We sell drones and spares from a catalogue to freestyle pilots and flying clubs. They ask for a ready-built 5-inch FPV quadcopter that they can mend at the field.

1. Volume is 1,500 a year. The pieces we make ourselves should cost us no more than 150 dollars a craft.
2. It flies on six-cell packs of 22.2 V with XT60 connectors, held by 20 mm straps. A 245 g pack loads its seat with 20 N in hard turns.
3. Each rotor gives 15 N at full thrust, and the frame bears it.
4. Mass without pack: 407 g.
5. With the propellers turning it covers no more than 350 x 300 mm.
6. It should survive a knock of 200 N on any motor, and 100 N up or down at the nose.
7. A pilot swaps a broken arm with hand keys and without soldering. We want few kinds of spare in stock.
8. It carries our stocked video set. The transmitter is 30.5 x 32.5 x 14 mm, with M1.6 threads on a 25.5 mm square. The camera is 20 mm wide, with two M2 threads a side, 3 mm above and below its middle.
9. The pilot sets the camera's tilt by hand from 0 to 40 degrees, and it stays there in flight.
10. A 150 g action camera fits on top by its usual two 3 mm fingers and M5 thumb screw.
11. Parts on the market must fit: propellers of 5 mm bore up to 132 mm across, and motors with M3 threads on 16 or 19 mm circles.
12. It flies in dry weather and lands in grit and damp grass.
13. We machine metal, mould plastics, wind small motors and build circuit boards. Our router can't cut carbon or glass fibre laminate, and assembly is by hand at a bench.

---

The brief sets two kinds of load. In flight each arm carries 15 N upward and the top of the body carries 20 N from the pack. In a crash one motor takes 200 N. The second case sizes the frame. With a 245 g pack and a 150 g action camera, a 407 g craft would fly at 802 g, so hover needs about 2 N a rotor and the rest is for manoeuvres.

**Keeping the propellers off the body**

I take 5.1 inch propellers, 129 mm across the tips. A motor high enough to lift them over the top plate would be tall and heavy, so their tips pass between the levels of the deck and the top plate, and the body has to fit between the discs. A square layout with a 228 mm diagonal puts the motors 161 mm apart. That leaves 80.6 - 64.6 = 16 mm each side of the centre line, and the body needs about 20. A 180 mm square clears it but sweeps 309 mm fore and aft, over the 300 allowed. So the motors stand on a rectangle, 180 mm across and 140 mm fore and aft. The swept outline is 309 x 269 mm, with about 5 mm from tip to plate. The largest propeller, 132 mm, still leaves nearly 4 mm there and 8 mm between front and rear.

**One arm for four corners**

A frame cut in one piece has the fewest joints, but one broken arm scraps it. I use four separate arms, clamped between a bottom and a middle plate. The beam is 9.6 x 6 mm and stands about 75 mm clear of the plates. At 200 N the bending stress is 200 x 75 / 57.6 = 260 MPa. Phenolic laminate, which our router cuts, breaks at about 100 MPa, so that arm would snap at 77 N. Carbon laminate would be the light answer, but we can't cut it. 7075-T6 yields at about 500 MPa, so the arms are routed from 6 mm plate of it, then anodised. At 15 N they see 20 MPa and bend 0.17 mm.

All four arms are the same piece. Two lie as cut and two are turned over, and half laps at their roots interlock. Each lap keeps 2.9 mm, so two make 5.8 in the 6 mm gap and the plates always clamp the full roots. That means one spare in stock and one routing job.

The bottom plate ties the roots together and is 2 mm 7075 too. The middle plate (2.5 mm), top plate (2 mm) and camera cheeks are phenolic, because aluminium would double their mass and the craft is already heavy. For the pack I treat the top plate as a strip between standoffs 50.8 mm apart, with about 20 mm of width left where the rear strap slots pass a vent: 20 x 50.8 / 4 / 13.3 = 19 MPa, which is ample. Six turned standoffs, 22 mm long, set the body's height. The tallest thing on the board stack is the video lead where it bends over its plug, and it clears by about 1 mm.

**Turning the propellers**

At 15 N a disc of this size needs 324 W even if ideal. I allow 55% efficiency, so about 590 W. At 30,000 rpm that is 0.19 N m, against the motor's peak of 0.2. At its lasting 0.1 N m each rotor still gives about 8 N, nearly four times hover.

An inrunner in the same 29 mm would have its air gap at about 7 mm radius, not 11. At equal shear it gives (7/11)² = 0.4 of the torque and would need gears. An outrunner drives the propeller directly. It is wound for 1750 rpm/V, or 5.5 mN m/A, so the peak takes 37 A. At 30,000 rpm the back-EMF is 17 V of the pack's 22.2.

The stator is 20 stamped sheets of 0.35 mm. At 3.5 kHz thinner steel would run cooler, but 0.2 mm sheet means 35 strokes a motor and not 20, and the cost aim decides. Fourteen bought magnets sit in a turned steel ring, pressed into a 7075 bell. Behind them the ring is 1.18 x 7.5 mm. Half a pole's 35 µWb gives just under 2 T there. The 1.9 mm teeth saturate before they pass all of that flux, so this is an upper bound, and the speed constant has to be measured.

Two 684 bearings sit in the base on either side of a step. Thrust pulls the shaft up, and an M2 screw and washer pass it to the lower bearing, whose outer ring bears on the step. In the screw, 15 N on 2.07 mm² is 7 MPa. The shaft is a slip fit, so no press force crosses the balls, and an O-ring under its collar takes up end play.

Three M3 screws hold each motor, in slots that reach from the 16 to the 19 mm circle. A moulded TPU bumper wraps each arm tip. The screws have a shoulder that passes its soft floor and clamps on metal, and their tips stop 1.1 mm below the winding. The shoulders are 4.5 mm across, so the floor's slots are 4.6 mm wide all the way out to the 19 mm circle. At the 3.2 mm that the thread needs, they would stop the shoulders of a 19 mm motor, and the pilot would have to cut them wider.

**A camera that moves but doesn't shake**

Two milled 7075 rings stand round the camera, tied by a cross bar. A hard clamp would hold the tilt well but pass motor vibration into the picture. So silicone inserts sit in phenolic cheeks, and the camera's own side screws squeeze them. Friction holds the angle. The cross bar stops the camera at -12 and 60 degrees.

The action camera sits on a TPU fork over the nose. TPU gives in a crash and grips the M5 nut. The tail wall and receiver tray are TPU too. At 1,500 a year these small fittings justify moulds, and most of their walls have 0.6 degrees of draft or more. The plug holder is PA6, because it has to stay stiff under its screws.

**Boards and wires**

The speed controller and flight controller sit on silicone grommets on a 20 mm square. Slits in the middle plate free the corners under them, so arm vibration reaches the gyro weakly. The video unit goes behind the stack. Its camera lead runs 130 mm, so I order the 150 mm one.

The XT60's minus is at its chamfered end, on the left, and the board's plus pad is on the left too. The 3.5 mm battery leads therefore cross, one above the spike filter and one below, with 1.2 mm between them. Motor leads lie on top of the arms under taped polycarbonate covers, so an arm comes away without soldering. The eight-way lead between the boards has a loop, so that either plug can be drawn.

**Building and mending**

The bottom plate is laid on its four countersunk arm screws, which stand up as pins for the arms and the middle plate. Standoffs and lap screws follow, then bumpers, motors, speed controller, covers, flight controller, video unit and cage. The plug is wired in the open, the top plate is lowered over it, and the propellers go on last. To change an arm the pilot peels off its cover and takes out three motor screws and the six root screws from below. The top stays shut. An arm that lies over its neighbours' laps needs them lowered first.

**Check against the brief**

- Cost: not costed. The pieces we make have to be priced at 1,500 a year, against the 150 dollars, before release. The single arm shape, the phenolic plates and the 0.35 mm sheet serve it.
- Pack: the XT60, the strap slots and the strength are met, with 19 MPa in the top plate at 20 N. The front strap shares the 1.2 mm gap over the video lead, so it has to be thin; its fit is to be tested.
- Thrust: the arms meet it at 20 MPa. The 15 N itself is to be tested. All four at full thrust draw over 106 A through a plug rated for 60 A lasting, so that is for bursts.
- Mass: missed. I estimate 455 g, because of the metal arms and bottom plate. Hover takes about 9% more power with pack and action camera. I put it to the buyer: may 455 g stand, or do we buy the arms and bottom plate ready cut in carbon laminate, at a higher price? Carbon is about 1.2 g/cm³ lighter, so their 40 cm³ would save 48 g. That only just reaches 407, so a cut set has to be weighed and knock-tested first.
- Outline: met, 309 x 269 mm; 312 x 272 with 132 mm propellers.
- Knocks: to be tested. The arm bears 200 N, but under a downward blow I expect the middle plate to give first, at about 230 N. The nose should bear about 140 N. At 20 degrees of tilt the camera's hood stands 1 mm ahead of the rings, and at 40 degrees about 2 mm, so it touches a flat wall first. To guard it, the rings must be redrawn to reach over 2 mm further forward.
- Arm swap and spares: met for one kind of arm and no soldering, but still open for hand keys alone. The standoffs are round and their screws have thread lock at both ends, so one may turn with its screw and need holding through the open flank. They need flats for a spanner, which the model doesn't have yet.
- Video set: met. The middle plate is drilled on the transmitter's 25.5 mm square, and its 14 mm height stands in the 22 mm between the plates. The 20 mm camera sits in the 23 mm between the cage sides, on two M2 screws a side, 3 mm above and below its middle.
- Tilt: the range is met. Its hold in flight is to be tested.
- Action camera: it fits. The gaps for its 3 mm fingers are 3.2 mm wide at the screw and 3.04 mm at the bottom, and the M5 screw has a 5.3 mm hole. Its steadiness on TPU is to be tested. It moves the balance forward, so the pack has to be strapped well aft.
- Market parts: met for propellers, and for motors on the 16 and 19 mm circles, with three screws a motor. On the wide circle a screw stands 19 / 2 = 9.5 mm from the motor's axis. The slots of arm and bumper both reach that far, and the bumper's leave 4.6 - 4.5 = 0.1 mm round the shoulder. A 19 mm motor is still to be tried.
- Grit and damp: to be tested. The bearings have only shields and the boards are open. A short there could start a fire, so both boards and the receiver get a conformal coating before they are built in, with pads, sockets, barometer and antenna masked. The spike filter and every joint are coated as soon as they are soldered, while a brush still reaches them. None of this coating is in the model so far.

Three more things need watching. An arm with about 50 g at its tip rings near 200 Hz, close to the rotor's speed at hover, so each rotor is balanced and the gyro is soft-mounted. Whether that is enough has to be measured at the gyro in hover before any craft is sold. The speed controller is cooled only by the air of flight. There is no fuse, and pulling the plug is the only isolation.

Next to be done:

1. Land a craft with coated electronics in grit and damp grass. No craft is released before that.
2. Try both bumpers with a 19 mm motor. This holds up release too.
3. Get the buyer's answer on mass. It holds up only the arms and bottom plate, which the model that follows has in 7075 and not in carbon.
4. Draw the flats on the standoffs and bring the camera rings further forward.
5. Price the pieces we make, and measure the vibration at the gyro in hover. Both hold up release.

design.py (build123d, millimetres) builds the pieces and their assembly, and ends with product, the parts list, where each made piece names the folder of its shop programs. Its other words: bodies: what moves as one, the first standing still; joins: how the copies of a body hold; joints: a tree, each at 0 in the pose drawn; holds_by: the pair that keeps a setting, or hand, or load; stops: copies that meet at the end of a range; cables: drawn only; order: each copy with the way it comes from, and how far; show: about six seconds of the product at work; carries: the load of its use; yearly: how many are made in a year; spec: the ratings, loads, sizes and flows of such a product; drives: what moves each axis; tools: tool points with their payload; balances: it walks, flies, swims or balances; tolerances: datums, sizes and fits that matter, by piece. Part 1 of 2:

FILE: design.py
"""Five-inch FPV freestyle quadcopter. x is to the craft's left, y aft, z up; the nose points to -y."""

import functools
import math

from build123d import *


# ---- Screws and nuts
M2, M3, M5 = 2, 3, 5
TAP_DRILL = {M2: 1.6, M3: 2.5}
CLEAR = {M2: 2.2, M3: 3.2}
PITCH = {1.6: 0.35, M2: 0.4, M3: 0.5, M5: 0.8}
BUTTON = {1.6: (3, 0.9, 0.9), M2: (3.5, 1.1, 1.3), M3: (5.7, 1.65, 2)}  # head across, head high, key
SUNK_D, SUNK_LAND = 5.6, 0.35  # M3 head as DIN 965, flush in the bottom and top plates
SHOULDER_D = 4.5  # a motor screw's shoulder passes the bumper's soft floor and clamps on the arm
NUT_M5 = (8, 4.7)  # ISO 4032: across flats, high
LOCK_NUT = {M2: (4, 1.6, 2.2), M3: (5.5, 2.4, 4)}  # ISO 10511: across flats, hexagon high, high
WASHER = {M2: (5, 0.3), M3: (7, 0.5)}  # ISO 7089: across, thick
PRESS_NUT_D, PRESS_NUT_H, PRESS_HOLE, PRESS_SHANK = 5.6, 1.5, 4.2, 1.5  # M3 broaching nut; its knurl, 4.7 across, cuts into the hole and isn't drawn
DRAFT = 0.6

# ---- Levels
ARM_T, BOTTOM_T, MID_T, TOP_T, STANDOFF_L = 6, 2, 2.5, 2, 22
BUMPER_WALL, BUMPER_FLOOR = 1.2, 1
ARM_Z = BUTTON[M3][1] + BUMPER_FLOOR
MID_Z = ARM_Z + ARM_T
DECK_Z = MID_Z + MID_T
TOP_Z = DECK_Z + STANDOFF_L
ROOF_Z = TOP_Z + TOP_T

# ---- Arms. Outlines are corners (x, y, radius); those of the tip are along and across the beam, from the motor's axis
MOTOR_X, MOTOR_Y, ARM_ANGLE, ARM_W = 90, 70, 32.5, 9.6
ARM_TIP = [(-8, -ARM_W / 2, 14), (20.5, -20.5, 3.4), (9.2, 0, 1.6), (20.5, 20.5, 3.4), (-2, 8.1, 1.6), (-6.8, 14.8, 4.2), (-12.6, ARM_W / 2, 3)]
MOTOR_PCD, MOTOR_PCD_WIDE = 16, 19  # the two usual M3 motor patterns
MOTOR_SCREWS = (-45, 45, 135)
SHAFT_RELIEF = 6.5
FLANK = [(25.2, 6, 50), (26.2, 16, 40)]
CROTCH_R = 50
LAP_R, LAP_END, LAP_PLAY = 4.8, 10, 0.1  # half laps: a knuckle round the flank screw, a tongue across the end
LAP_T = 2.9  # what a lap keeps: two are no thicker than the thinnest sheet, so the plates clamp the full roots
RING_INSIDE = [(19.5, 20.5, 4), (19.5, 10, 3), (16.8, 6.5, 3)]
BUMPER_REACH = 15.5
COVER_L, COVER_FROM, COVER_W, COVER_H, COVER_WALL = 50, 21, 9.2, 3.9, 1

# ---- Plates: the left half of each outline, from nose to tail
POST, TAIL_POST, FLANK_SCREW = (20, 25.4), (16, 76.2), 21
STANDOFF_D, STANDOFF_THREAD = 5, 7
CAGE_X, FOOT_SCREWS, FORK_SCREWS = 14, (-94, -84), (-76, -48)
STACK, STACK_WIDE, BAY_Y, BAY = 20, 30.5, 50.8, 25.5  # square patterns of 20, 25.5 and 30.5
NOSE_Y = -98.8
TAIL_EDGE = [(20, 81.3, 4), (0, 76.5, 50)]
MID_EDGE = [(0, -97.8, 30), (10, NOSE_Y, 10), (18.2, NOSE_Y, 3), (19.2, -66, 200), (23.2, -34, 15), (26.4, -26, 8),
            *[(x, -y, r) for x, y, r in FLANK[::-1]], *FLANK, (26.4, 26, 8), (23, 34, 15), (20.5, 56, 120), *TAIL_EDGE]
NOSE_WINDOW = [(9.5, -90, 1.2), (9.5, -67, 1.2), (0, -57.2, 1.2)]
BAY_INNER = [(0, 44.5, 1.2), (13, 31.5, 1.2), (0, 27.5, 30)]
BAY_OUTER = [(0, 57, 1.2), (13.4, 70.3, 1.2)]
BAY_SIDE = [(6.2, BAY_Y, 1.1), (17, 39.8, 1.1), (15.4, 60.2, 1.1)]
SLIT, SLIT_FROM, SLIT_W = 19, 5.5, 1.6  # four slits leave the corners under the stack free to flex
ACCESS_W = 4.6
TOP_EDGE = [(0, -79.6, 40), (10, -80.7, 10), (19, -80.7, 3.5), (19.2, -46, 100), (24.4, -POST[1], 8), (20.3, 0, 90), (24.4, POST[1], 8), (20.2, 44, 80), *TAIL_EDGE]
STRAP_X, STRAP_Y, STRAP_L, STRAP_W, CROSS_Y, CROSS_W = 14.3, (0, 41.3), 23.5, 3.2, 20, 4  # slots for 20 mm battery straps
PLUG_Y, PLUG_SCREW, HATCH_Y, HATCH_L, SPARE_Y = -38.3, 10.8, -62, 19, -57.3
CHEVRON, VENT_Y, VENT_L, VENT_W, LOUVRES = (37.6, 44.3, 6), 53, 14.6, 8, (61.8, 65, 68.2)

# ---- Camera cage: y, and height over the deck
CAGE_T, CAGE_WEB, CAGE_RECESS, CAGE_RIM, RING, RING_R = 5, 2, 1, 1.7, (-93.2, 14.9), 17.5
FOOT_H, BLOCK_H, CREST_Y, LIP_Y = 3.6, 18.2, -90, NOSE_Y - 0.2
CAGE_BACK = [(-80, 0, 0.5), (-77, 8.8, 12), (-71, 17.3, 2), (-71, STANDOFF_L, 0.5), (-81.7, STANDOFF_L, 1.05), (-81.7, 24.9, 0.5), (-86, 27.6, 14)]
CAGE_WINDOW = [(-73.3, BLOCK_H, 1.1), (-81, BLOCK_H, 6), (-104.5, 24.6, 6), (-104.5, 10.6, 5.4), (-95.6, 10.6, 3.2), (-96, FOOT_H, 1.1),
               (-91.2, FOOT_H, 0.5), (-89, 1.5, 1.5), (-86.8, FOOT_H, 0.5), (-81.2, FOOT_H, 1.1), (-79.1, 9.4, 12)]
CAGE_POCKET = [(-82.6, FOOT_H + 1), (-82.6, 23.5), (-87, 26.2), (-92, 32), (-112, 32), (-112, -2), (-104, -2), (-97, FOOT_H), (-93, FOOT_H)]
BAR, BAR_D, BAR_THREAD = (-91.3, 29.2), 3.5, 5
PIVOT, TILT, TILT_RANGE = (-97.6, 16), 20, (-12, 60)  # the cross bar ends the tilt both ways; 0 to 40 is flown
CAMERA_W, CAMERA_H, CAMERA_BACK, LENS_D, LENS_FRONT, CAMERA_SCREW, CAMERA_TAP = 20, 19.5, 10, 18.6, 9.7, 3, 3.5  # a 20 mm camera with M2 side threads
CAMERA_SEAM, SEAM = 2, 0.3
HOOD = [(4.25, -11.3), (4.25, -6, 3), (3, -3.5, 3), (2.2, 4.5, 1.5)]  # a petal and its tongue: across, and aft of the pivot
CHEEK_T, CHEEK_R, CHEEK_AT, CHEEK_SCREW = 2, 11.2, 2.5, (1.7, 8.9)  # aft of the pivot, and up
INSERT_L, INSERT_W, INSERT_AT, INSERT_LIP = 18, 12.4, 2, 0.7
INSERT_SQUEEZE, INSERT_CLAMP = 0.1, 0.1  # by the camera alone, and under the screws' heads, which set the tilt's friction
CAGE_IN = CAGE_X - CAGE_T / 2
INSERT_FLANGE = CAGE_IN - CAMERA_W / 2 + INSERT_SQUEEZE

# ---- Fittings
FORK_T, FORK_Y, FORK_H, FORK_R, PRONG, PRONG_GAP, FORK_W = 2.5, -60.3, 8.8, 7.6, 3, 3.2, 17.4  # three-prong action camera mount for an M5 thumb screw
FORK_EDGE = [(0, -78.3, 40), (18.3, -81, 4), (18, -69, 3), (13, -60, 11), (17.8, -52.5, 2), (17.8, -44.8, 3.2), (0, -46, 40)]
FORK_FOOT, FORK_BOSS_D, FORK_BOSS, FORK_HOLE, FORK_GUSSET, FORK_BLEND, FORK_BEVEL = 10.3, 10.5, 1, 5.3, (3, 2.2), 2.5, 0.9
FORK_NUT, FORK_NUT_BOSS_D, FORK_NUT_BOSS = NUT_M5[0] - 0.3, 12, 2.4  # the TPU grips the thumb screw's nut over its whole height
FORK_NUT_FLOOR = NUT_M5[1] - FORK_NUT_BOSS - FORK_W / 2
PLUG_L, PLUG_W, PLUG_PINS, PLUG_UP, PLUG_DOWN = 15.6, 8.1, 7.2, 13.5, 10  # XT60: minus at the chamfered end, to the left
PLUG_CUPS = 3.6  # the red lead reaches its solder cup between the housing and the spike filter
PLUG_EAR, PLUG_EAR_T = 5.2, 3.2  # ears with M2 brass inserts under the top plate, which lifts off the wired plug
HOLDER_H, HOLDER_L, HOLDER_W, HOLDER_EAR = 9.3, 20.4, 12.4, 2.4
TAIL_H, TAIL_SLEEVE, TAIL_FRONT, TAIL_BACK, SOCKET_Y, SOCKET_D, SOCKET_DEEP, ANTENNA_LEAN = 17.5, 8.2, 77, 81, 82.3, 6, 12, 29.5
STALK_D, STALK_HOLE, STALK_L, ANTENNA_D, ANTENNA_H = 3.6, 3.3, 28.5, 16.4, 17.5  # the TPU socket stretches over the stalk
TRAY_L, TRAY_W, TRAY_H, TRAY_T, TRAY_LUG = 28, 16, 5, 1.6, 5.6
RECEIVER = (11, 18, 1)
VIDEO = (30.5, 32.5, 14)
FILTER = (16, 17, 1.2)
CAPACITOR_D, CAPACITOR_L, CAPACITOR_PITCH, CAPACITOR_AT = 10, 12, 5, (-10.5, 21.5)

# ---- Board stack
BOARD_T, BOARD_HOLE, GROMMET_D, GROMMET_SHORT, GROMMET_LONG = 1.6, 4, 5.4, 1.35, 2.95
ESC_EDGE = [(9.5, -23, 1.5), (9.5, -16, 2), (17.2, -16, 1.5), (17.2, -9.5, 2), (15.9, -7, 3), (15.9, 7, 3), (17.2, 9.5, 2), (17.2, 16, 1.5), (9.5, 16, 2), (9.5, 20, 1.5)]
FC_W, FC_L, FC_CORNER = 27, 30.5, 3
ESC_Z = DECK_Z + PRESS_NUT_H + GROMMET_SHORT
FC_Z = ESC_Z + BOARD_T + 2 * GROMMET_LONG
STACK_TOP = FC_Z + BOARD_T + GROMMET_SHORT
MOTOR_PADS, MOTOR_PAD_Y, MOTOR_HOLE, BATTERY_HOLE = (10.2, 12.8, 15.4), 14.4, 1.6, 3
BATTERY_PAD, CAPACITOR_PADS = (5.5, -20), ((-7.7, 16.1), (-7.7, 18.3))
ESC_SOCKET, FC_SOCKET, VIDEO_SOCKET, RECEIVER_SOCKET, USB_SOCKET = 16.8, 11.7, 5.5, -11.9, -9.8  # y of the JST SH sockets, x of the USB-C socket

# ---- Motor, size 2207: heights over the arm
STATOR_D, STATOR_Z, LAMINATION_T, LAMINATIONS, TEETH = 22, 5.7, 0.35, 20, 12
YOKE_R, SHOE_R, TOOTH_W, SLOT_MOUTH, END_TURN, EPOXY = 6.6, 10.3, 1.9, 1.3, 1.3, 0.15
STATOR_H = LAMINATIONS * LAMINATION_T
POLES, AIR_GAP, MAGNET_T, MAGNET_ARC, GLUE = 14, 0.2, 1.2, 21, 0.02
RING_IN = STATOR_D / 2 + AIR_GAP + MAGNET_T + GLUE
RING_OUT, RING_PRESS, SKIRT_Z = 13.6, 0.06, 5.2  # 8.9 mm2 of steel carry half a pole's 35 uWb at under 2 T; the ring stays tight in a bell at 100 C
RIB_H, MAGNET_PLAY = 0.3, 0.4  # ribs in the ring space the magnets; degrees of play between them
SHOULDER_Z = STATOR_Z + STATOR_H  # ring and magnets stop on a shoulder in the bell
RING_H = SHOULDER_Z - SKIRT_Z
BELL_SKIRT, BELL_WAIST, BELL_RIM, BELL_HUB, BELL_INSIDE = (14.1, SKIRT_Z), (14.5, 10), (12.9, 17), (6, 18.2), 11.8
NOTCH_R, NOTCH_Z, NOTCH_ANGLE = 12.5, 15.9, 120  # the rim dips to the end of each spoke
SEAT_RELIEF_R, SEAT_RELIEF = 4.5, 0.5  # the propeller bears on a ring, clear of its gate
SEAT_R, SEAT_Z, SPOKE_PAIRS, SPOKE_W, SPOKE_ROOT, SPOKE_SPREAD = 5.8, 18.5, 5, 1, 5.3, 25
BASE_FOOT_D, BASE_FOOT_H, BASE_HUB_D, TUBE_D = 5.4, 3.2, 12.4, 11
TUBE_FLAT = 5.2  # keys the stator, with its leads toward the arm
BEARING_BORE, BEARING_D, BEARING_W, BEARING_RACE, BEARING_Z = 4, 9, 4, 5.6, (2.6, 9)  # 684ZZ
BALL_D, BALL_PCD, BALL_PLAY = 1.3, 6.5, 0.01  # its row of balls
BEARING_STEP, TUBE_TOP = 7.8, BEARING_Z[1] + BEARING_W
BEARING_SEAT = BEARING_D - 0.008  # M7
JOURNAL = BEARING_BORE - 0.01  # h5, so 0.002 to 0.015 of play in the inner rings: the shaft slides in, and out again once its screw is off
O_RING_CORD, O_RING_ROOM = 1, 0.8  # a spring that takes up the bearings' end play; it seals nothing
COLLAR_D, COLLAR_Z, COLLAR_T, HUB_BORE, HUB_PRESS = 6.4, TUBE_TOP + O_RING_ROOM, 0.8, 5.2, 0.03
CEILING_Z = COLLAR_Z + COLLAR_T
SHAFT_TOP, SHAFT_THREAD_Z, SHAFT_HOLLOW, SHAFT_HOLLOW_L, SHAFT_TAP_L = 33, 23.5, 2.5, 12, 5

# ---- Propeller, 5.1 inch, of 3.5 inch pitch at three quarters of its radius. Blade rows: radius, leading edge (across, high), trailing edge (across, high), thickness
HUB_D, HUB_H, PROP_BORE, BLADES, TRAILING_EDGE, CAMBER = 12.4, 6.5, 5.1, 3, 0.4, 0.025
BLADE = [(3.6, 3.6, 5.4, -3.6, 0.9, 3.8), (8, 5.2, 6, -5.4, 1, 2.3), (13, 6.6, 6.7, -7.5, 1.1, 1.8), (19, 7.2, 7, -8.2, 1.5, 1.65), (27, 7.1, 6.8, -7.7, 1.5, 1.5),
         (37, 6.1, 6, -6.3, 1.7, 1.3), (48, 4.8, 4.9, -5, 2, 1.1), (57, 3.1, 4.1, -4.7, 2.2, 0.9), (62, 1.5, 3.7, -4.9, 2.3, 0.8), (64.4, -1, 3.3, -5, 2.4, 0.7)]
# Control points of the sections, in shares of chord, camber and thickness: a round nose, thickest at a third of the chord
AEROFOIL = [(0, 0, 0), (1 / 2, 2, 1.1), (5 / 6, 2 / 3, 1.35), (1, 0, 0.9), (1, 0, 0)]
CAMBER_LINE = [(0, 0, 0), (1 / 2, 2, 0), (1, 0, 0)]
PROP_NUT_FLANGE, PROP_NUT_AF, PROP_NUT_H = 11.6, 8, 6.2

# name, side (+1 left), end (+1 aft), spin seen from above (+1 anticlockwise), angle of a blade, angle of a pair of spokes
ROTORS = [("front left", 1, -1, 1, 85.5, 0), ("front right", -1, -1, -1, 87, 30), ("rear right", -1, 1, 1, 90, 40), ("rear left", 1, 1, -1, 87, -4)]
SIDES = (1, -1)
UP = (Align.CENTER, Align.CENTER, Align.MIN)
DOWN = (Align.CENTER, Align.CENTER, Align.MAX)


# ================================================================ Outlines
def outline(corners):
    """A face through corners (x, y) or (x, y, radius)."""
    spots, ends, edges = [Vector(c[0], c[1]) for c in corners], [], []
    for k, (corner, here) in enumerate(zip(corners, spots)):
        radius = corner[2] if len(corner) > 2 else 0
        back, on = (spots[k - 1] - here).normalized(), (spots[(k + 1) % len(spots)] - here).normalized()
        half = math.radians(back.get_angle(on)) / 2
        ends.append((here + back * (radius / math.tan(half)), here + on * (radius / math.tan(half))))
        if radius:
            crown = here + (back + on).normalized() * (radius / math.sin(half) - radius)
            edges.append(Edge.make_three_point_arc(ends[-1][0], crown, ends[-1][1]))
    edges += [Edge.make_line(a[1], b[0]) for a, b in zip(ends, ends[1:] + ends[:1])]
    face = Face(Wire(edges))
    return face if face.normal_at().Z > 0 else -face


def both_halves(half):
    """The corners of a left half, followed by their mirror images."""
    return half + [(-x, *rest) for x, *rest in half[::-1] if x]


def grown(corners, by):
    """The corners of an anticlockwise outline, moved out by a distance."""
    spots, moved = [Vector(c[0], c[1]) for c in corners], []
    for k, (corner, here) in enumerate(zip(corners, spots)):
        come, go = (here - spots[k - 1]).normalized(), (spots[(k + 1) % len(spots)] - here).normalized()
        spot = here + (come + go).rotate(Axis.Z, -90) * (by / (1 + come.dot(go)))
        moved.append((spot.X, spot.Y, *[r + math.copysign(by, come.cross(go).Z) for r in corner[2:]]))
    return moved


def polar(radius, degrees):
    return radius * math.cos(math.radians(degrees)), radius * math.sin(math.radians(degrees))


def pairs(x, *ys):
    return [(side * x, y) for y in ys for side in SIDES]


def square(pitch, y=0):
    return pairs(pitch / 2, y - pitch / 2, y + pitch / 2)


def on_beam(along, across):
    """A point of the rear left arm, from its motor's axis."""
    spot = Vector(along, across).rotate(Axis.Z, ARM_ANGLE)
    return MOTOR_X + spot.X, MOTOR_Y + spot.Y


def beam_edge(x, side):
    """y of an edge of the rear left arm's beam."""
    slant = math.radians(ARM_ANGLE)
    return MOTOR_Y + (x - MOTOR_X) * math.tan(slant) + side * ARM_W / 2 / math.cos(slant)


def on_cage(aft, up):
    """A point of the tilted camera mount, as y and height on the cage side."""
    spot = Vector(aft, up).rotate(Axis.Z, -TILT)
    return PIVOT[0] + spot.X, PIVOT[1] + spot.Y


def lathe_section(corners):
    """A section of corners (radius, z), to revolve about z."""
    return Plane.XZ * outline(corners)


def tapped_hole(d, depth, spare):
    """Half section of a blind tapped hole from z = 0 upward: the thread, the drilled rest and its point."""
    core = TAP_DRILL[d] / 2
    return [(d / 2, 0), (d / 2, depth), (core, depth), (core, depth + spare), (0, depth + spare + 0.6 * core)]


FRAME_SCREWS = pairs(POST[0], -POST[1], POST[1]) + pairs(FLANK_SCREW, 0)
POSTS = pairs(POST[0], -POST[1], POST[1]) + pairs(*TAIL_POST)
CHEEK_SCREWS = [(CHEEK_SCREW[0], side * CHEEK_SCREW[1]) for side in SIDES]


# ================================================================ Frame
def make_arm():
    """One shape serves all four corners: two lie as cut and two are turned over, so that their half laps interlock."""
    flank_x, heel_x, far_x = FLANK[0][0], FLANK[1][0], 3 * LAP_END
    with BuildSketch() as knuckle, Locations((FLANK_SCREW, 0)):
        Circle(LAP_R)
        Rectangle(2 * (flank_x - FLANK_SCREW), 2 * LAP_R, mode=Mode.INTERSECT)
    with BuildPart() as arm:
        with BuildSketch():
            add(outline([(flank_x, 0), *FLANK, (heel_x, beam_edge(heel_x, -1), 4), *[(*on_beam(u, v), r) for u, v, r in ARM_TIP],
                         (0, beam_edge(0, 1), CROTCH_R), (-far_x, beam_edge(far_x, 1)), (-far_x, RING_INSIDE[0][1]), *RING_INSIDE, (RING_INSIDE[-1][0], 0)]))
            with Locations((LAP_PLAY - LAP_END, 0)):
                Rectangle(far_x, 2 * MOTOR_Y, align=(Align.MAX, Align.MIN), mode=Mode.SUBTRACT)
            add(knuckle.sketch)
            with Locations(POST, (FLANK_SCREW, 0)):
                Circle(CLEAR[M3] / 2, mode=Mode.SUBTRACT)
            with Locations(Pos(MOTOR_X, MOTOR_Y) * Rot(0, 0, ARM_ANGLE)):
                Circle(SHAFT_RELIEF / 2, mode=Mode.SUBTRACT)
                with Locations(motor_slots()):
                    SlotCenterToCenter((MOTOR_PCD_WIDE - MOTOR_PCD) / 2, CLEAR[M3], mode=Mode.SUBTRACT)
        extrude(amount=ARM_T / 2, both=True)
        extrude(Pos(0, 0, LAP_T - ARM_T / 2) * arm_laps(), amount=ARM_T, mode=Mode.SUBTRACT)
    return arm.part


def motor_slots():
    return [Pos(polar((MOTOR_PCD + MOTOR_PCD_WIDE) / 4, angle)) * Rot(0, 0, angle) for angle in MOTOR_SCREWS]


def arm_laps():
    with BuildSketch() as laps:
        with Locations((FLANK_SCREW, 0)):
            Circle(LAP_R + LAP_PLAY)
        with Locations((0, POST[1])):
            Rectangle(2 * LAP_END, 2 * LAP_END)
    return laps.sketch


def make_bottom_plate():
    crotch = beam_edge(0, 1) + CROTCH_R / math.cos(math.radians(ARM_ANGLE))
    side = [*FLANK, (FLANK[0][0], 36, 0)]
    with BuildPart() as plate:
        with BuildSketch() as blank:
            add(outline(both_halves([(x, -y, r) for x, y, r in side[::-1]] + side)))
            with Locations((0, crotch), (0, -crotch)):
                Circle(CROTCH_R, mode=Mode.SUBTRACT)
            fillet([v for v in blank.vertices() if abs(v.Y) > POST[1]], 4.5)
            with PolarLocations((STACK + STACK_WIDE) / 4 * math.sqrt(2), 4, start_angle=45):  # a key reaches the stack screws
                SlotCenterToCenter((STACK_WIDE - STACK) / 2 * math.sqrt(2), ACCESS_W, mode=Mode.SUBTRACT)
        extrude(amount=BOTTOM_T)
        with Locations([Pos(spot) * Rot(180, 0, 0) for spot in FRAME_SCREWS]):
            CounterSinkHole(CLEAR[M3] / 2, SUNK_D / 2 + SUNK_LAND, counter_sink_angle=90)
    return plate.part


MID_HOLES = {CLEAR[M3]: POSTS + pairs(CAGE_X, *FOOT_SCREWS) + square(STACK_WIDE),
             PRESS_HOLE: square(STACK) + pairs(FLANK_SCREW, 0),
             M3: square(STACK_WIDE, BAY_Y) + square(STACK_WIDE, -BAY_Y),
             CLEAR[M2]: [spot for pitch in (STACK, BAY) for y in (BAY_Y, -BAY_Y) for spot in square(pitch, y)]}


def make_middle_plate():
    inner, outer = SLIT - SLIT_W / 2, SLIT + SLIT_W / 2
    with BuildPart() as plate:
        with BuildSketch():
            add(outline(both_halves(MID_EDGE)))
            add([outline(both_halves(NOSE_WINDOW)), outline(both_halves(BAY_OUTER))], mode=Mode.SUBTRACT)
            for end in SIDES:
                add(outline(both_halves([(x, end * y, r) for x, y, r in BAY_INNER])), mode=Mode.SUBTRACT)
                for side in SIDES:
                    add(outline([(side * x, end * y, r) for x, y, r in BAY_SIDE]), mode=Mode.SUBTRACT)
                    slit = [(inner, SLIT_FROM), (outer, SLIT_FROM), (outer, outer, 2 + SLIT_W), (SLIT_FROM, outer), (SLIT_FROM, inner), (inner, inner, 2)]
                    add(outline([(side * x, end * y, *r) for x, y, *r in slit]), mode=Mode.SUBTRACT)
            with Locations(pairs(SLIT, SLIT_FROM, -SLIT_FROM) + pairs(SLIT_FROM, SLIT, -SLIT)):
                Circle(SLIT_W / 2, mode=Mode.SUBTRACT)
        extrude(amount=MID_T)
        for d, spots in MID_HOLES.items():
            with Locations(spots):
                Hole(d / 2)
    return plate.part


TOP_HOLES = {CLEAR[M3]: pairs(CAGE_X, FORK_SCREWS[0]), PRESS_HOLE: pairs(CAGE_X, FORK_SCREWS[1]),
             CLEAR[M2]: pairs(PLUG_SCREW, PLUG_Y, SPARE_Y) + [(0, CHEVRON[1] - 1.3)]}


def make_top_plate():
    tip, heel, spread = CHEVRON
    with BuildPart() as plate:
        with BuildSketch():
            add(outline(both_halves(TOP_EDGE)))
            with Locations(pairs(STRAP_X, *STRAP_Y)):
                SlotOverall(STRAP_L, STRAP_W, rotation=90, mode=Mode.SUBTRACT)
            with Locations((0, CROSS_Y), (0, -CROSS_Y)):
                SlotOverall(STRAP_L, CROSS_W, mode=Mode.SUBTRACT)
            with Locations((0, PLUG_Y)):  # XT60
                RectangleRounded(PLUG_L + 0.6, PLUG_W + 0.6, 1.1, mode=Mode.SUBTRACT)
            with Locations((0, HATCH_Y)):
                RectangleRounded(PLUG_L + 0.6, HATCH_L, 1.1, mode=Mode.SUBTRACT)
            for side in SIDES:
                SlotCenterPoint((side * spread / 2, (tip + heel) / 2), (0, tip), SLIT_W, mode=Mode.SUBTRACT)
            with Locations((0, VENT_Y)):
                RectangleRounded(VENT_L, VENT_W, 3.5, mode=Mode.SUBTRACT)
            with Locations([(0, y) for y in LOUVRES]):
                SlotOverall(VENT_L, SLIT_W, mode=Mode.SUBTRACT)
        extrude(amount=TOP_T)
        for d, spots in TOP_HOLES.items():
            with Locations(spots):
                Hole(d / 2)
        with Locations([(x, y, TOP_T) for x, y in POSTS]):
            CounterSinkHole(CLEAR[M3] / 2, SUNK_D / 2 + SUNK_LAND, counter_sink_angle=90)
    return plate.part


def spacer(d, length, thread, depth, spare):
    """A round bar with a tapped hole in each end."""
    hole = tapped_hole(thread, depth, spare)
    with BuildPart() as bar:
        revolve(lathe_section([*hole[::-1], (d / 2 - 0.2, 0), (d / 2, 0.2), (d / 2, length - 0.2), (d / 2 - 0.2, length), *[(r, length - z) for r, z in hole]]))
    return bar.part


STANDOFF_SPARE, BAR_SPARE, BAR_L = 2, 1.6, 2 * (CAGE_IN + CHEEK_T)


def make_standoff():
    return spacer(STANDOFF_D, STANDOFF_L, M3, STANDOFF_THREAD, STANDOFF_SPARE)


def make_cross_bar():
    return spacer(BAR_D, BAR_L, M2, BAR_THREAD, BAR_SPARE)


# ================================================================ Camera cage
CAGE_TAPS = [(y, 0, 1, FOOT_H) for y in FOOT_SCREWS] + [(FORK_SCREWS[0], STANDOFF_L, -1, STANDOFF_L - BLOCK_H)]  # y, height, way, through


def cage_outline():
    crest = RING[1] + math.sqrt(RING_R ** 2 - (CREST_Y - RING[0]) ** 2)
    with BuildSketch() as blank:
        with Locations(RING):
            Circle(RING_R)
        add(outline([(LIP_Y, -RING_R), (LIP_Y, 0), (CREST_Y, crest), (CREST_Y, 3 * RING_R), (-120, 3 * RING_R), (-120, -RING_R)]), mode=Mode.INTERSECT)
        add(outline([(LIP_Y, 0), *CAGE_BACK, (CREST_Y, crest)]))
        add(outline(CAGE_WINDOW), mode=Mode.SUBTRACT)
    return blank.sketch


def cage_pocket():
    with BuildSketch() as pocket:
        with Locations(RING):
            Circle(RING_R - CAGE_RIM)
        add(outline(CAGE_POCKET), mode=Mode.INTERSECT)
        fillet(pocket.vertices().sort_by(Axis.Y)[0], 2.5)
        fillet(pocket.vertices().sort_by_distance(CAGE_POCKET[1])[0], 1.2)
        with Locations(BAR):
            Circle(BAR_D / 2 + 0.35)
    return pocket.sketch


@functools.cache
def make_left_cage_side():
    """Lies flat: its x is the craft's y, its y the height over the deck, and z runs outward from the inner face."""
    with BuildPart() as cage:
        extrude(cage_outline(), amount=CAGE_T)
        extrude(cage_pocket(), amount=CHEEK_T, mode=Mode.SUBTRACT)
        extrude(Pos(0, 0, CAGE_T - CAGE_RECESS) * cage_pocket(), amount=CAGE_RECESS, mode=Mode.SUBTRACT)
        with Locations(BAR):
            Hole(CLEAR[M2] / 2)
        with Locations([on_cage(*spot) for spot in CHEEK_SCREWS]):
            Hole(M2 / 2)
        for y, height, way, through in CAGE_TAPS:
            with Locations(Plane((y, height, CAGE_T / 2), z_dir=(0, way, 0))):
                Cylinder(M3 / 2, through + 1.5, align=UP, mode=Mode.SUBTRACT)
    return cage.part


def make_right_cage_side():
    return mirror(make_left_cage_side(), Plane.XY)


def make_camera_cheek():
    with BuildPart() as cheek:
        with BuildSketch():
            with Locations((CHEEK_AT, 0)):
                Circle(CHEEK_R)
            with Locations((INSERT_AT, 0)):
                SlotOverall(INSERT_L, INSERT_W, mode=Mode.SUBTRACT)
        extrude(amount=CHEEK_T)
        with Locations(CHEEK_SCREWS):
            Hole(CLEAR[M2] / 2)
    return cheek.part


def make_camera_insert():
    """The camera's screws slide in the two front slots as it is tilted; the third takes a camera with one screw a side."""
    with BuildPart() as insert:
        with BuildSketch(), Locations((INSERT_AT, 0)):
            SlotOverall(INSERT_L + 2 * INSERT_LIP, INSERT_W + 2 * INSERT_LIP)
        extrude(amount=INSERT_FLANGE)
        with BuildSketch(), Locations((INSERT_AT, 0)):
            SlotOverall(INSERT_L, INSERT_W)
        extrude(amount=INSERT_FLANGE + CHEEK_T)
        with BuildSketch(), Locations((-0.3, CAMERA_SCREW - 0.3), (-0.3, 0.3 - CAMERA_SCREW), (5.8, 0)):
            SlotCenterToCenter(4, M2 + 0.4)
        extrude(amount=INSERT_FLANGE + CHEEK_T, mode=Mode.SUBTRACT)
    return insert.part


# ================================================================ Fittings
BUMPER_MOUTH = Plane((-BUMPER_REACH, 0, ARM_T), z_dir=(1, 0, 0.06))


def bumper_sketch(wall):
    """The arm's tip, grown by wall, and run on past the bumper's mouth."""
    past = -BUMPER_REACH - 5
    return outline(grown([(past, -ARM_W / 2), *ARM_TIP, (past, ARM_W / 2)], wall))


def bumper_room():
    """What the arm takes up in the bumper; it grips at the floor and opens by the draft."""
    rim = Pos(0, 0, ARM_T) * bumper_sketch(ARM_T * math.tan(math.radians(DRAFT)))
    return Solid.extrude_taper(rim, (0, 0, -ARM_T), DRAFT)


@functools.cache
def make_bumper_a():
    """For the rear left and front right arms. The origin is on the motor's axis, on the arm's underside."""
    with BuildPart() as bumper:
        extrude(Pos(0, 0, ARM_T) * bumper_sketch(BUMPER_WALL), amount=ARM_T + BUMPER_FLOOR, dir=(0, 0, -1), taper=DRAFT)
        split(bisect_by=BUMPER_MOUTH)
        add(bumper_room(), mode=Mode.SUBTRACT)
        with BuildSketch():
            with Locations(motor_slots()):
                SlotCenterToCenter((MOTOR_PCD_WIDE - MOTOR_PCD) / 2, SHOULDER_D + 0.1)  # the shoulders pass on either circle
        extrude(amount=-BUMPER_FLOOR, mode=Mode.SUBTRACT)
    return bumper.part


def make_bumper_b():
    return mirror(make_bumper_a(), Plane.XZ)


def cover_section():
    half, lean = COVER_W / 2, 0.6
    return outline([(half, 0), (half - lean, COVER_H, 1.5), (lean - half, COVER_H, 1.5), (-half, 0), (COVER_WALL - half, 0),
                    (COVER_WALL + 0.4 - half, COVER_H - COVER_WALL, 0.5), (half - COVER_WALL - 0.4, COVER_H - COVER_WALL, 0.5), (half - COVER_WALL, 0)])


def make_wire_cover():
    with BuildPart() as cover:
        extrude(Plane.YZ * cover_section(), amount=COVER_L)
    return cover.part


def make_camera_fork():
    slope = math.tan(math.radians(DRAFT))
    rise = math.atan2(FORK_H - FORK_T, FORK_FOOT) + math.asin(FORK_R / math.hypot(FORK_H - FORK_T, FORK_FOOT))
    apex = FORK_T + FORK_FOOT * math.tan(rise)
    hinge = Plane((0, FORK_Y, FORK_H), x_dir=(0, 1, 0), z_dir=(1, 0, 0))
    front, back, (run, high) = FORK_Y - FORK_FOOT, FORK_Y + FORK_FOOT, FORK_GUSSET
    lean = high / math.tan(rise)
    with BuildPart() as fork:
        extrude(Plane.YZ * outline([(front, FORK_T), (back, FORK_T), (FORK_Y, apex, FORK_R)]), amount=FORK_W / 2 + 0.1, both=True)
        chamfer([edge for edge in fork.faces().filter_by(Axis.X).edges() if edge.center().Z > FORK_T + high], FORK_BEVEL)
        extrude(Plane.YZ * outline([(front - run, FORK_T / 2), (back + FORK_BLEND, FORK_T / 2), (back + FORK_BLEND, FORK_T), (back, FORK_T, FORK_BLEND),
                                    (back - lean, FORK_T + high), (front + lean, FORK_T + high), (front - run, FORK_T)]), amount=FORK_W, both=True)
        cheeks = [(FORK_W / 2 + 2.5, FORK_T), (FORK_W / 2 + slope * (FORK_H - FORK_T - 0.9), FORK_T + 0.9), (FORK_W / 2 - slope * FORK_H, 2 * FORK_H)]
        extrude(Plane.XZ * outline(both_halves(cheeks)), amount=100, both=True, mode=Mode.INTERSECT)
        extrude(outline(both_halves(FORK_EDGE)), amount=FORK_T, taper=DRAFT)
        with BuildPart(mode=Mode.SUBTRACT):
            with BuildSketch(Plane.XZ), Locations(pairs((PRONG + PRONG_GAP) / 2, FORK_H)):
                add(outline(both_halves([(PRONG_GAP / 2 - slope * FORK_H, -FORK_H), (PRONG_GAP / 2 + slope * FORK_H, FORK_H)])))
            extrude(amount=100)
            with BuildSketch(hinge):
                Circle(FORK_R + 0.1)
                with Locations((0, FORK_T - FORK_H)):
                    Rectangle(4 * FORK_FOOT, 3 * FORK_H, align=(Align.CENTER, Align.MIN))
            extrude(amount=FORK_W, both=True, mode=Mode.INTERSECT)
        with BuildSketch(hinge.offset(FORK_W / 2 - 0.5)):
            Circle(FORK_BOSS_D / 2)
        extrude(amount=FORK_BOSS + 0.5)
        with BuildSketch(hinge.offset(0.5 - FORK_W / 2)):  # the nut's boss stands on the foot
            r, sunk = FORK_NUT_BOSS_D / 2, FORK_T / 2 - FORK_H
            add(outline(both_halves([(r + 0.3, sunk), (r - 0.3, r, r - 0.5)])))
        extrude(amount=-FORK_NUT_BOSS - 0.5)
        with BuildSketch(hinge.offset(FORK_NUT_FLOOR)):
            RegularPolygon(FORK_NUT / 2, 6, major_radius=False)
        extrude(amount=-NUT_M5[1], mode=Mode.SUBTRACT)
        with Locations(hinge):
            Hole(FORK_HOLE / 2)
        with Locations(pairs(CAGE_X, *FORK_SCREWS)):
            Hole(CLEAR[M3] / 2)
    return fork.part


def plug_sketch(grow):
    """The keyed outline of an XT60 plug."""
    x, y, key = PLUG_L / 2 + grow, PLUG_W / 2 + grow, 2.4 + 0.6 * grow
    return outline([(-x, -y, 0.9), (x - key, -y, 0.9), (x, key - y, 0.9), (x, y - key, 0.9), (x - key, y, 0.9), (-x, y, 0.9)])


def make_plug_holder():
    with BuildPart() as holder:
        with BuildSketch() as foot:
            RectangleRounded(HOLDER_L, HOLDER_W, 3)
            SlotCenterToCenter(2 * PLUG_SCREW, 2 * HOLDER_EAR)
            fillet([v for v in foot.vertices() if abs(abs(v.Y) - HOLDER_EAR) < 0.01 and abs(v.X) < PLUG_SCREW - 0.1], 0.5)
        extrude(amount=HOLDER_H, taper=DRAFT)
        extrude(plug_sketch(0.25), amount=HOLDER_H, taper=DRAFT, mode=Mode.SUBTRACT)
        with BuildSketch(), Locations(pairs(PLUG_SCREW, 0)):
            Circle(CLEAR[M2] / 2)
        extrude(amount=HOLDER_H, taper=-DRAFT, mode=Mode.SUBTRACT)
    return holder.part


SOCKET = Location((0, SOCKET_Y, TAIL_H), (-ANTENNA_LEAN, 0, 0))


def tail_wall_blank():
    (x, y), r = TAIL_POST, TAIL_SLEEVE / 2
    with BuildPart() as wall:
        with BuildSketch(Plane.XY.offset(TAIL_H)):
            add(outline(both_halves([(x - r, TAIL_FRONT, 1), (x - r, y - r, r - 0.4), (x + r, y - r, r - 0.1), (x + r, y + r, r - 0.1), (x - 7, TAIL_BACK, 10)])))
        extrude(amount=-TAIL_H, taper=DRAFT)
        with BuildPart():
            with Locations(SOCKET):
                Cylinder(SOCKET_D / 2, SOCKET_DEEP, align=DOWN)
            split(bisect_by=Plane((0, TAIL_FRONT + 1, 0), z_dir=(0, 1, 0)))
        with BuildSketch(), Locations((0, TAIL_FRONT)):  # way for the antenna's leads
            RectangleRounded(STALK_D + 1.4, 5.2, 0.5)
        extrude(amount=TAIL_H - 4.5, taper=DRAFT, mode=Mode.SUBTRACT)
        with BuildSketch(Plane.XY.offset(TAIL_H)), Locations(pairs(x, y)):  # tight on the standoffs at the foot
            Circle(STANDOFF_D / 2 + 0.1)
        extrude(amount=-TAIL_H, taper=DRAFT, mode=Mode.SUBTRACT)
    return wall.part


def make_tail_wall():
    with BuildPart() as wall:
        add(tail_wall_blank())
        with Locations(SOCKET):
            Cylinder(STALK_HOLE / 2, 2 * SOCKET_DEEP, align=DOWN, mode=Mode.SUBTRACT)
    return wall.part


def make_receiver_tray():
    with BuildPart() as tray:
        with BuildSketch():
            Rectangle(TRAY_W, TRAY_L)
            for angle in (45, -45):
                SlotCenterToCenter(BAY * math.sqrt(2), TRAY_LUG, rotation=angle)
        extrude(amount=TRAY_T)
        with BuildSketch(Plane.XY.offset(TRAY_T)), Locations(pairs(TRAY_W / 2 - TRAY_T / 2 - 0.2, 0)):
            RectangleRounded(TRAY_T, TRAY_L - 1, 0.5)
        extrude(amount=TRAY_H - TRAY_T, taper=2 * DRAFT)
        with Locations(square(BAY)):
            Hole(CLEAR[M2] / 2)
    return tray.part


# ================================================================ Motor
BASE_SECTION = [(BEARING_D / 2 + 0.3, 0), (MOTOR_PCD / 2 + BASE_FOOT_D / 2, 0), (MOTOR_PCD / 2 + BASE_FOOT_D / 2, BASE_FOOT_H), (BASE_HUB_D / 2, BASE_FOOT_H),
                (BASE_HUB_D / 2, STATOR_Z), (TUBE_D / 2, STATOR_Z), (TUBE_D / 2, TUBE_TOP - 0.3), (TUBE_D / 2 - 0.3, TUBE_TOP),
                (BEARING_D / 2 + 0.3, TUBE_TOP), (BEARING_SEAT / 2, TUBE_TOP - 0.3), (BEARING_SEAT / 2, BEARING_Z[1]), (BEARING_STEP / 2, BEARING_Z[1]),
                (BEARING_STEP / 2, BEARING_Z[0] + BEARING_W), (BEARING_SEAT / 2, BEARING_Z[0] + BEARING_W), (BEARING_SEAT / 2, 0.3)]


def base_feet():
    with BuildSketch() as feet:
        Circle(BASE_HUB_D / 2 + 0.3)
        for angle in (45, -45):
            SlotCenterToCenter(MOTOR_PCD, BASE_FOOT_D - 0.2, rotation=angle)
        fillet([v for v in feet.vertices() if Vector(v).length < MOTOR_PCD / 2], 1.6)
    return feet.sketch


def make_motor_base():
    with BuildPart() as base:
        revolve(lathe_section(BASE_SECTION))
        extrude(base_feet(), amount=TUBE_TOP, mode=Mode.INTERSECT)
        with Locations((-TUBE_FLAT, 0, STATOR_Z)):
            Box(TUBE_D, TUBE_D, TUBE_TOP, align=(Align.MAX, Align.CENTER, Align.MIN), mode=Mode.SUBTRACT)
        with PolarLocations(MOTOR_PCD / 2, 4, start_angle=45):
            Hole(M3 / 2)
    return base.part

def stator_slot():
    """The slot that lies on the x axis, run out past the rim."""
    slant = math.radians(180 / TEETH)
    flank = lambda x: x * math.tan(slant) - TOOTH_W / 2 / math.cos(slant)
    half = [(YOKE_R, flank(YOKE_R), 0.3), (SHOE_R - 0.3, flank(SHOE_R - 0.3), 0.3), (SHOE_R + 0.1, SLOT_MOUTH / 2, 0.2), (STATOR_D / 2 + 0.6, SLOT_MOUTH / 2, 0.2)]
    return half + [(x, -y, r) for x, y, r in half[::-1]]


LAMINATION_BORE, LAMINATION_FLAT = TUBE_D + 3 * GLUE, TUBE_FLAT + 3 * GLUE


def stator_section(bore, coat=0):
    with BuildSketch() as core:
        Circle(STATOR_D / 2)
        Circle(bore / 2, mode=Mode.SUBTRACT)
        with PolarLocations(0, TEETH):
            add(outline(grown(stator_slot()[::-1], -coat)), mode=Mode.SUBTRACT)
    return core.sketch


def make_lamination():
    with BuildPart() as lamination:
        with BuildSketch():
            add(stator_section(LAMINATION_BORE))
            with Locations((-LAMINATION_FLAT, 0)):
                Rectangle(LAMINATION_BORE / 2 - TUBE_FLAT, TUBE_D / 2, align=(Align.MAX, Align.CENTER))
        extrude(amount=LAMINATION_T)
    return lamination.part


def make_stator_insulation():
    """Epoxy on the ends and in the slots of the bonded stack; its seat, bore and pole faces stay bare."""
    with BuildPart() as skin:
        extrude(Pos(0, 0, -EPOXY) * stator_section(BASE_HUB_D + 2 * EPOXY, EPOXY), amount=STATOR_H + 2 * EPOXY)
        extrude(stator_section(LAMINATION_BORE), amount=STATOR_H, mode=Mode.SUBTRACT)
    return skin.part


def make_winding():
    """Twelve coils, and the wires that link them under the stack."""
    inner, outer, slant = YOKE_R + 0.4, SHOE_R - 0.6 - EPOXY, math.tan(math.radians(180 / TEETH))
    turn = lambda r: Plane.YZ.offset(r) * Pos(0, STATOR_H / 2) * outline(both_halves([(r * slant - 0.12, side * (STATOR_H / 2 + END_TURN), 1.2) for side in SIDES]))
    with BuildPart() as coil:
        loft([turn(inner), turn(outer)])
        with Locations((0, 0, STATOR_H / 2)):
            Box(STATOR_D, TOOTH_W + 2 * EPOXY, STATOR_H + 2 * EPOXY, mode=Mode.SUBTRACT)
    with BuildPart() as winding:
        with PolarLocations(0, TEETH, start_angle=180 / TEETH):
            add(coil.part)
        revolve(lathe_section([(inner + 0.3, -END_TURN - 0.3), (inner + 1.1, -END_TURN - 0.3), (inner + 1.1, -0.6), (inner + 0.3, -0.6)]))
    return winding.part


def bell_windows():
    """Five wedges inside the pairs of spokes, and five fans between the pairs."""
    root = Vector(SPOKE_ROOT, 0)
    run = (Vector(polar(BELL_RIM[0], SPOKE_SPREAD)) - root).normalized()
    shift = Vector(SPOKE_W / 2 / run.Y, 0)
    inside, outside = [root + shift, root + shift + run * 20], [root - shift, root - shift + run * 20]
    flipped = lambda spot: Vector(spot.X, -spot.Y)
    with BuildSketch() as wedge:
        Circle(BELL_INSIDE - 0.2)
        add(outline([tuple(spot)[:2] for spot in (*inside, flipped(inside[1]))]), mode=Mode.INTERSECT)
        fillet(wedge.vertices(), 0.8)
    with BuildSketch() as fan:
        Circle(BELL_INSIDE - 0.2)
        Circle(BELL_HUB[0] + 0.2, mode=Mode.SUBTRACT)
        add(outline([tuple(spot)[:2] for spot in (*outside, *[flipped(spot).rotate(Axis.Z, 360 / SPOKE_PAIRS) for spot in outside[::-1]])]), mode=Mode.INTERSECT)
        fillet(fan.vertices(), 0.8)
    with BuildSketch() as windows, PolarLocations(0, SPOKE_PAIRS):
        add([wedge.face(), fan.face()])
    return windows.sketch


BELL_BORE, BELL_LEAD_IN = RING_OUT - RING_PRESS / 2, 0.15
NOTCHES = [k * 360 / SPOKE_PAIRS + side * (SPOKE_SPREAD - 1) for k in range(SPOKE_PAIRS) for side in SIDES]


def make_bell():
    deep = SEAT_Z - NOTCH_Z
    wide = deep * math.tan(math.radians(NOTCH_ANGLE / 2))
    with BuildPart() as notch:
        revolve(lathe_section([(0, 0), (wide, deep), (0, deep)]), revolution_arc=180)
        extrude(Plane.XZ * outline([(0, 0), (wide, deep), (-wide, deep)]), amount=wide, dir=(0, -1, 0))
    with BuildPart() as bell:
        with BuildSketch(Plane.XZ):
            with BuildLine():
                ThreePointArc(BELL_SKIRT, BELL_WAIST, BELL_RIM)
                Polyline(BELL_RIM, BELL_HUB, (SEAT_R, SEAT_Z), (SEAT_RELIEF_R, SEAT_Z), (SEAT_RELIEF_R, SEAT_Z - SEAT_RELIEF), (HUB_BORE / 2, SEAT_Z - SEAT_RELIEF),
                         (HUB_BORE / 2, CEILING_Z), (BELL_INSIDE, CEILING_Z), (BELL_INSIDE, SHOULDER_Z), (BELL_BORE, SHOULDER_Z),
                         (BELL_BORE, SKIRT_Z + 2 * BELL_LEAD_IN), (BELL_BORE + BELL_LEAD_IN, SKIRT_Z), BELL_SKIRT)
            make_face()
        revolve()
        extrude(Pos(0, 0, CEILING_Z) * bell_windows(), amount=SEAT_Z, dir=(0, 0, 1), mode=Mode.SUBTRACT)
        with Locations([Pos(*polar(NOTCH_R, angle), NOTCH_Z) * Rot(0, 0, angle + 90) for angle in NOTCHES]):
            add(notch.part, mode=Mode.SUBTRACT)
    return bell.part


RING_BORE = RING_IN - RIB_H
RING_SKIN = [(RING_OUT, 0), (RING_OUT, RING_H - 0.4), (RING_OUT - 0.3, RING_H)]


def sector(inside, outside, high, degrees):
    with BuildPart() as arc:
        revolve(lathe_section([(inside, 0), (outside, 0), (outside, high), (inside, high)]), revolution_arc=degrees)
    return arc.part


def make_flux_ring():
    seat = sector(RING_BORE - RIB_H, RING_IN, RING_H, MAGNET_ARC + MAGNET_PLAY)
    with BuildPart() as ring:
        revolve(lathe_section([(RING_BORE, 0), *RING_SKIN, (RING_BORE, RING_H)]))
        with PolarLocations(0, POLES, start_angle=-MAGNET_PLAY / 2):
            add(seat, mode=Mode.SUBTRACT)
    return ring.part


def make_magnet():
    return sector(STATOR_D / 2 + AIR_GAP, STATOR_D / 2 + AIR_GAP + MAGNET_T, STATOR_H, MAGNET_ARC)


def make_balancing_putty():
    """Each finished rotor is spun on a balancer and trimmed to G6.3, 0.03 g mm; the dab's size and angle differ from rotor to rotor."""
    return sector(BELL_INSIDE - 0.8, BELL_INSIDE, CEILING_Z - SHOULDER_Z - 0.8, 20)


SHAFT_SEAT = (HUB_BORE + HUB_PRESS) / 2
SHAFT_SKIN = [(BEARING_BORE / 2 - 0.3, BEARING_Z[0]), (JOURNAL / 2, BEARING_Z[0] + 0.3), (JOURNAL / 2, COLLAR_Z), (COLLAR_D / 2, COLLAR_Z), (COLLAR_D / 2, CEILING_Z),
              (SHAFT_SEAT, CEILING_Z), (SHAFT_SEAT, SEAT_Z - SEAT_RELIEF), (M5 / 2, SEAT_Z - 0.1), (M5 / 2, SHAFT_TOP - 0.6), (M5 / 2 - 0.6, SHAFT_TOP)]


def make_motor_shaft():
    floor = SHAFT_TOP - SHAFT_HOLLOW_L
    with BuildPart() as shaft:
        revolve(lathe_section([*[(r, BEARING_Z[0] + z) for r, z in tapped_hole(M2, SHAFT_TAP_L, BAR_SPARE)[::-1]], *SHAFT_SKIN,
                               (SHAFT_HOLLOW / 2, SHAFT_TOP), (SHAFT_HOLLOW / 2, floor), (0, floor - 0.3 * SHAFT_HOLLOW)]))
    return shaft.part


def make_bearing_outer_ring():
    """The shields and the row of balls are drawn as part of the outer ring"""
    with BuildPart() as ring:
        Cylinder(BEARING_D / 2, BEARING_W, align=UP)
        Hole((BEARING_RACE + 0.3) / 2)
        with Locations((0, 0, BEARING_W / 2)):
            Torus(BALL_PCD / 2, BALL_D / 2)
    return ring.part


def make_bearing_inner_ring():
    """The balls run in its track, and carry it both ways along the shaft."""
    with BuildPart() as ring:
        Cylinder(BEARING_RACE / 2, BEARING_W, align=UP)
        Hole(BEARING_BORE / 2)
        with Locations((0, 0, BEARING_W / 2)):
            Torus(BALL_PCD / 2, BALL_D / 2 + BALL_PLAY, mode=Mode.SUBTRACT)
    return ring.part


def make_o_ring():
    with BuildPart() as ring:
        Torus((BEARING_BORE + O_RING_CORD) / 2, O_RING_CORD / 2)
    return ring.part


# ================================================================ Propeller
def blade_line(row, poles, lift=0):
    """A curve from trailing edge to nose: lift is +1 on the back, 0 on the camber line, -1 on the face."""
    x, y1, z1, y0, z0, thick = row
    half = lambda t, full: (TRAILING_EDGE * (1 - t) + (thick - TRAILING_EDGE / 3) * full) / 2
    return Edge.make_bezier(*[Vector(x, y0 + (y1 - y0) * t, z0 + (z1 - z0) * t + CAMBER * (y1 - y0) * rise + lift * half(t, full)) for t, rise, full in poles])


def blade_section(row):
    back, face = blade_line(row, AEROFOIL, 1), blade_line(row, AEROFOIL, -1)
    return Face(Wire([back, face, Edge.make_line(face @ 0, back @ 0)]))


@functools.cache
def make_ccw_propeller():
    with BuildPart() as blade:
        loft([blade_section(row) for row in BLADE])
    with BuildPart() as propeller:
        with BuildSketch():
            Circle(HUB_D / 2)
        extrude(amount=HUB_H, taper=DRAFT)
        with PolarLocations(0, BLADES):
            add(blade.part)
        Cone(PROP_BORE / 2, PROP_BORE / 2 + HUB_H * math.tan(math.radians(DRAFT)), HUB_H, align=UP, mode=Mode.SUBTRACT)
        with Locations((0, 0, HUB_H)):
            Cylinder(HUB_D / 2, HUB_H, align=UP, mode=Mode.SUBTRACT)
    return propeller.part


def make_cw_propeller():
    return mirror(make_ccw_propeller(), Plane.XZ)


def make_propeller_nut():
    with BuildPart() as nut:
        with BuildSketch():
            RegularPolygon(PROP_NUT_AF / 2, 6, major_radius=False)
        extrude(amount=PROP_NUT_H - 2)
        revolve(lathe_section([(0, 0), (PROP_NUT_FLANGE / 2, 0), (PROP_NUT_FLANGE / 2, 0.6), (PROP_NUT_AF / 2 - 0.2, 1.3), (PROP_NUT_AF / 2 - 0.2, PROP_NUT_H, 1), (0, PROP_NUT_H)]))
        Hole(M5 / 2)
    return nut.part


# ================================================================ Boards and bought electrics
def board(sketch, *wire_holes):
    with BuildPart() as bare:
        extrude(sketch, amount=BOARD_T)
        for d, spots in ((BOARD_HOLE, square(STACK)), *wire_holes):
            with Locations(spots):
                Hole(d / 2)
    return bare.part


def make_speed_controller():
    return board(outline(both_halves(ESC_EDGE)), (BATTERY_HOLE, pairs(*BATTERY_PAD)), *[(MOTOR_HOLE, pairs(x, MOTOR_PAD_Y, -MOTOR_PAD_Y)) for x in MOTOR_PADS])


def make_flight_controller():
    return board(outline(both_halves([(FC_W / 2, side * FC_L / 2, FC_CORNER) for side in SIDES])))


def make_grommet():
    r, waist, top = GROMMET_D / 2, BOARD_HOLE / 2, BOARD_T + GROMMET_LONG
    with BuildPart() as grommet:
        revolve(lathe_section([(M3 / 2, -GROMMET_SHORT), (r, -GROMMET_SHORT, 0.4), (r, 0), (waist, 0), (waist, BOARD_T), (r, BOARD_T), (r, top), (M3 / 2, top)]))
    return grommet.part


def make_camera():
    """The origin is on the tilt axis; it looks along -y."""
    face, r = Plane.XZ, LENS_D / 2
    with BuildPart() as camera:
        with BuildSketch(face.offset(-CAMERA_BACK)) as body:
            Rectangle(CAMERA_W, CAMERA_H)
            chamfer(body.vertices(), 3.6)
        extrude(amount=CAMERA_BACK + 3)
        chamfer(camera.faces().sort_by(Axis.Y)[-1].edges(), 1)
        with BuildSketch(face.offset(-CAMERA_SEAM)):  # seam of the back cover
            add(body.sketch_local)
            offset(amount=-SEAM, mode=Mode.SUBTRACT)
        extrude(amount=-SEAM, mode=Mode.SUBTRACT)
        with BuildSketch(face.offset(3)), PolarLocations(r + 1, 4, start_angle=45):  # screws of the lens flange
            Circle(0.8)
            RegularPolygon(0.4, 6, mode=Mode.SUBTRACT)
        extrude(amount=0.6)
        with BuildSketch(face):
            Circle(r)
        extrude(amount=LENS_FRONT)
        with BuildSketch(face.offset(4)):  # groove behind the hood's ring
            Circle(r)
            Circle(r - 0.5, mode=Mode.SUBTRACT)
        extrude(amount=0.8, mode=Mode.SUBTRACT)
        with BuildPart():  # petals of the hood, whose tongues run back over the body
            with BuildSketch(face.offset(-CAMERA_BACK)):
                Circle(r + 0.9)
                Circle(r - 1, mode=Mode.SUBTRACT)
            extrude(amount=2 * CAMERA_BACK + LENS_FRONT)
            extrude(outline(both_halves(HOOD)), amount=LENS_D, both=True, mode=Mode.INTERSECT)
        for radius, depth in ((r - 1.2, 0.6), (r - 2.6, 1.6)):
            with BuildSketch(face.offset(LENS_FRONT)):
                Circle(radius)
            extrude(amount=-depth, mode=Mode.SUBTRACT)
        with BuildSketch(face.offset(-CAMERA_BACK)):
            Circle(1.8)
        extrude(amount=-1.5)
        with Locations([Plane((side * CAMERA_W / 2, 0, up * CAMERA_SCREW), z_dir=(side, 0, 0)) for side in SIDES for up in SIDES]):
            Cylinder(M2 / 2, CAMERA_TAP, align=DOWN, mode=Mode.SUBTRACT)
    return camera.part


def make_camera_lens():
    with BuildPart() as lens:
        with BuildSketch(Plane.XZ):
            with BuildLine():
                Polyline((0, 1.7), (0, 0), (LENS_D / 2 - 2.6, 0), (LENS_D / 2 - 2.6, 0.7), (5.6, 0.7), (5.6, 0.4), (4.5, 0.4), (4.5, 0.7))
                RadiusArc((4.5, 0.7), (0, 1.7), -11)
            make_face()
        revolve()
    return lens.part


def make_video_unit():
    w, l, h = VIDEO
    with BuildPart() as unit:
        with BuildSketch():
            RectangleRounded(w, l, 1.5)
        extrude(amount=h)
        with Locations((0, 0, h)):
            Box(w - 3, l - 12, 0.5, align=UP)
        with BuildSketch(Plane.XY.offset(h)):  # seam of the lid
            RectangleRounded(w - 1.2, l - 1.2, 0.9)
            offset(amount=-SEAM, mode=Mode.SUBTRACT)
        extrude(amount=-SEAM, mode=Mode.SUBTRACT)
        with BuildSketch(Plane.XY.offset(h)), Locations(square(BAY)):  # its screws' heads, with their sockets
            Circle(1.6)
            Circle(1.3, mode=Mode.SUBTRACT)
            RegularPolygon(0.6, 6)
        extrude(amount=-0.8, mode=Mode.SUBTRACT)
        Box(w, l - 12, 1.2, align=UP, mode=Mode.SUBTRACT)
        for way, half in (((1, 0, 0), w / 2), ((-1, 0, 0), w / 2), ((0, -1, 0), l / 2)):
            wall = Plane(Vector(way) * half + (0, 0, h / 2), x_dir=Vector(0, 0, 1).cross(Vector(way)), z_dir=way)
            with BuildSketch(wall):
                with GridLocations(2.5, 5.4, 8, 2):
                    SlotOverall(4.6, 1, rotation=-45)
                with Locations((-11, -4.2), (11, 4.2), (11.7, 2), (11.7, -1.6)):
                    Circle(0.6)
            extrude(amount=-1.5, mode=Mode.SUBTRACT)
        with Locations(square(BAY)):
            Cylinder(1.6 / 2, 3.5, align=UP, mode=Mode.SUBTRACT)
    return unit.part


def make_antenna():
    r, stalk, neck = ANTENNA_D / 2, STALK_D / 2, STALK_L + 4.5
    with BuildPart() as antenna:
        revolve(lathe_section([(0, -SOCKET_DEEP), (stalk, -SOCKET_DEEP), (stalk, STALK_L), (3.1, STALK_L), (3.1, neck - 1.4, 3), (r, neck), (r, neck + ANTENNA_H, 0.5), (0, neck + ANTENNA_H)]))
        with Locations([(side * r, 0, neck + ANTENNA_H) for side in SIDES]):
            Box(1.6, 2.2, 5.5, align=DOWN, mode=Mode.SUBTRACT)
    return antenna.part


def make_battery_plug():
    """The origin is on the top plate."""
    with BuildPart() as plug:
        extrude(Pos(0, 0, -PLUG_DOWN) * plug_sketch(0), amount=PLUG_DOWN + PLUG_UP)
        with BuildSketch(Plane.XY.offset(-TOP_T)):
            SlotCenterToCenter(2 * PLUG_SCREW, PLUG_EAR)
        extrude(amount=-PLUG_EAR_T)
        with Locations(pairs(PLUG_SCREW, 0)):
            Hole(M2 / 2)
        extrude(Pos(0, 0, PLUG_UP) * plug_sketch(-0.8), amount=-7.5, mode=Mode.SUBTRACT)
        with Locations(pairs(PLUG_PINS / 2, 0)):
            Hole(3.5 / 2)
    return plug.part


def make_plug_pin():
    with BuildPart() as pin:
        revolve(lathe_section([(0, -PLUG_DOWN - PLUG_CUPS), (3.5 / 2, -PLUG_DOWN - PLUG_CUPS), (3.5 / 2, PLUG_UP - 0.6, 1.2), (0, PLUG_UP - 0.6)]))
        with Locations((0, 0, PLUG_UP)):
            Box(0.5, 4, 5, align=DOWN, mode=Mode.SUBTRACT)
    return pin.part


def make_spike_filter():
    with BuildPart() as module:
        Box(*FILTER, align=DOWN)
        with Locations((0, -5.6, 0)):
            Box(8, 4, 2.2, align=UP)
    return module.part
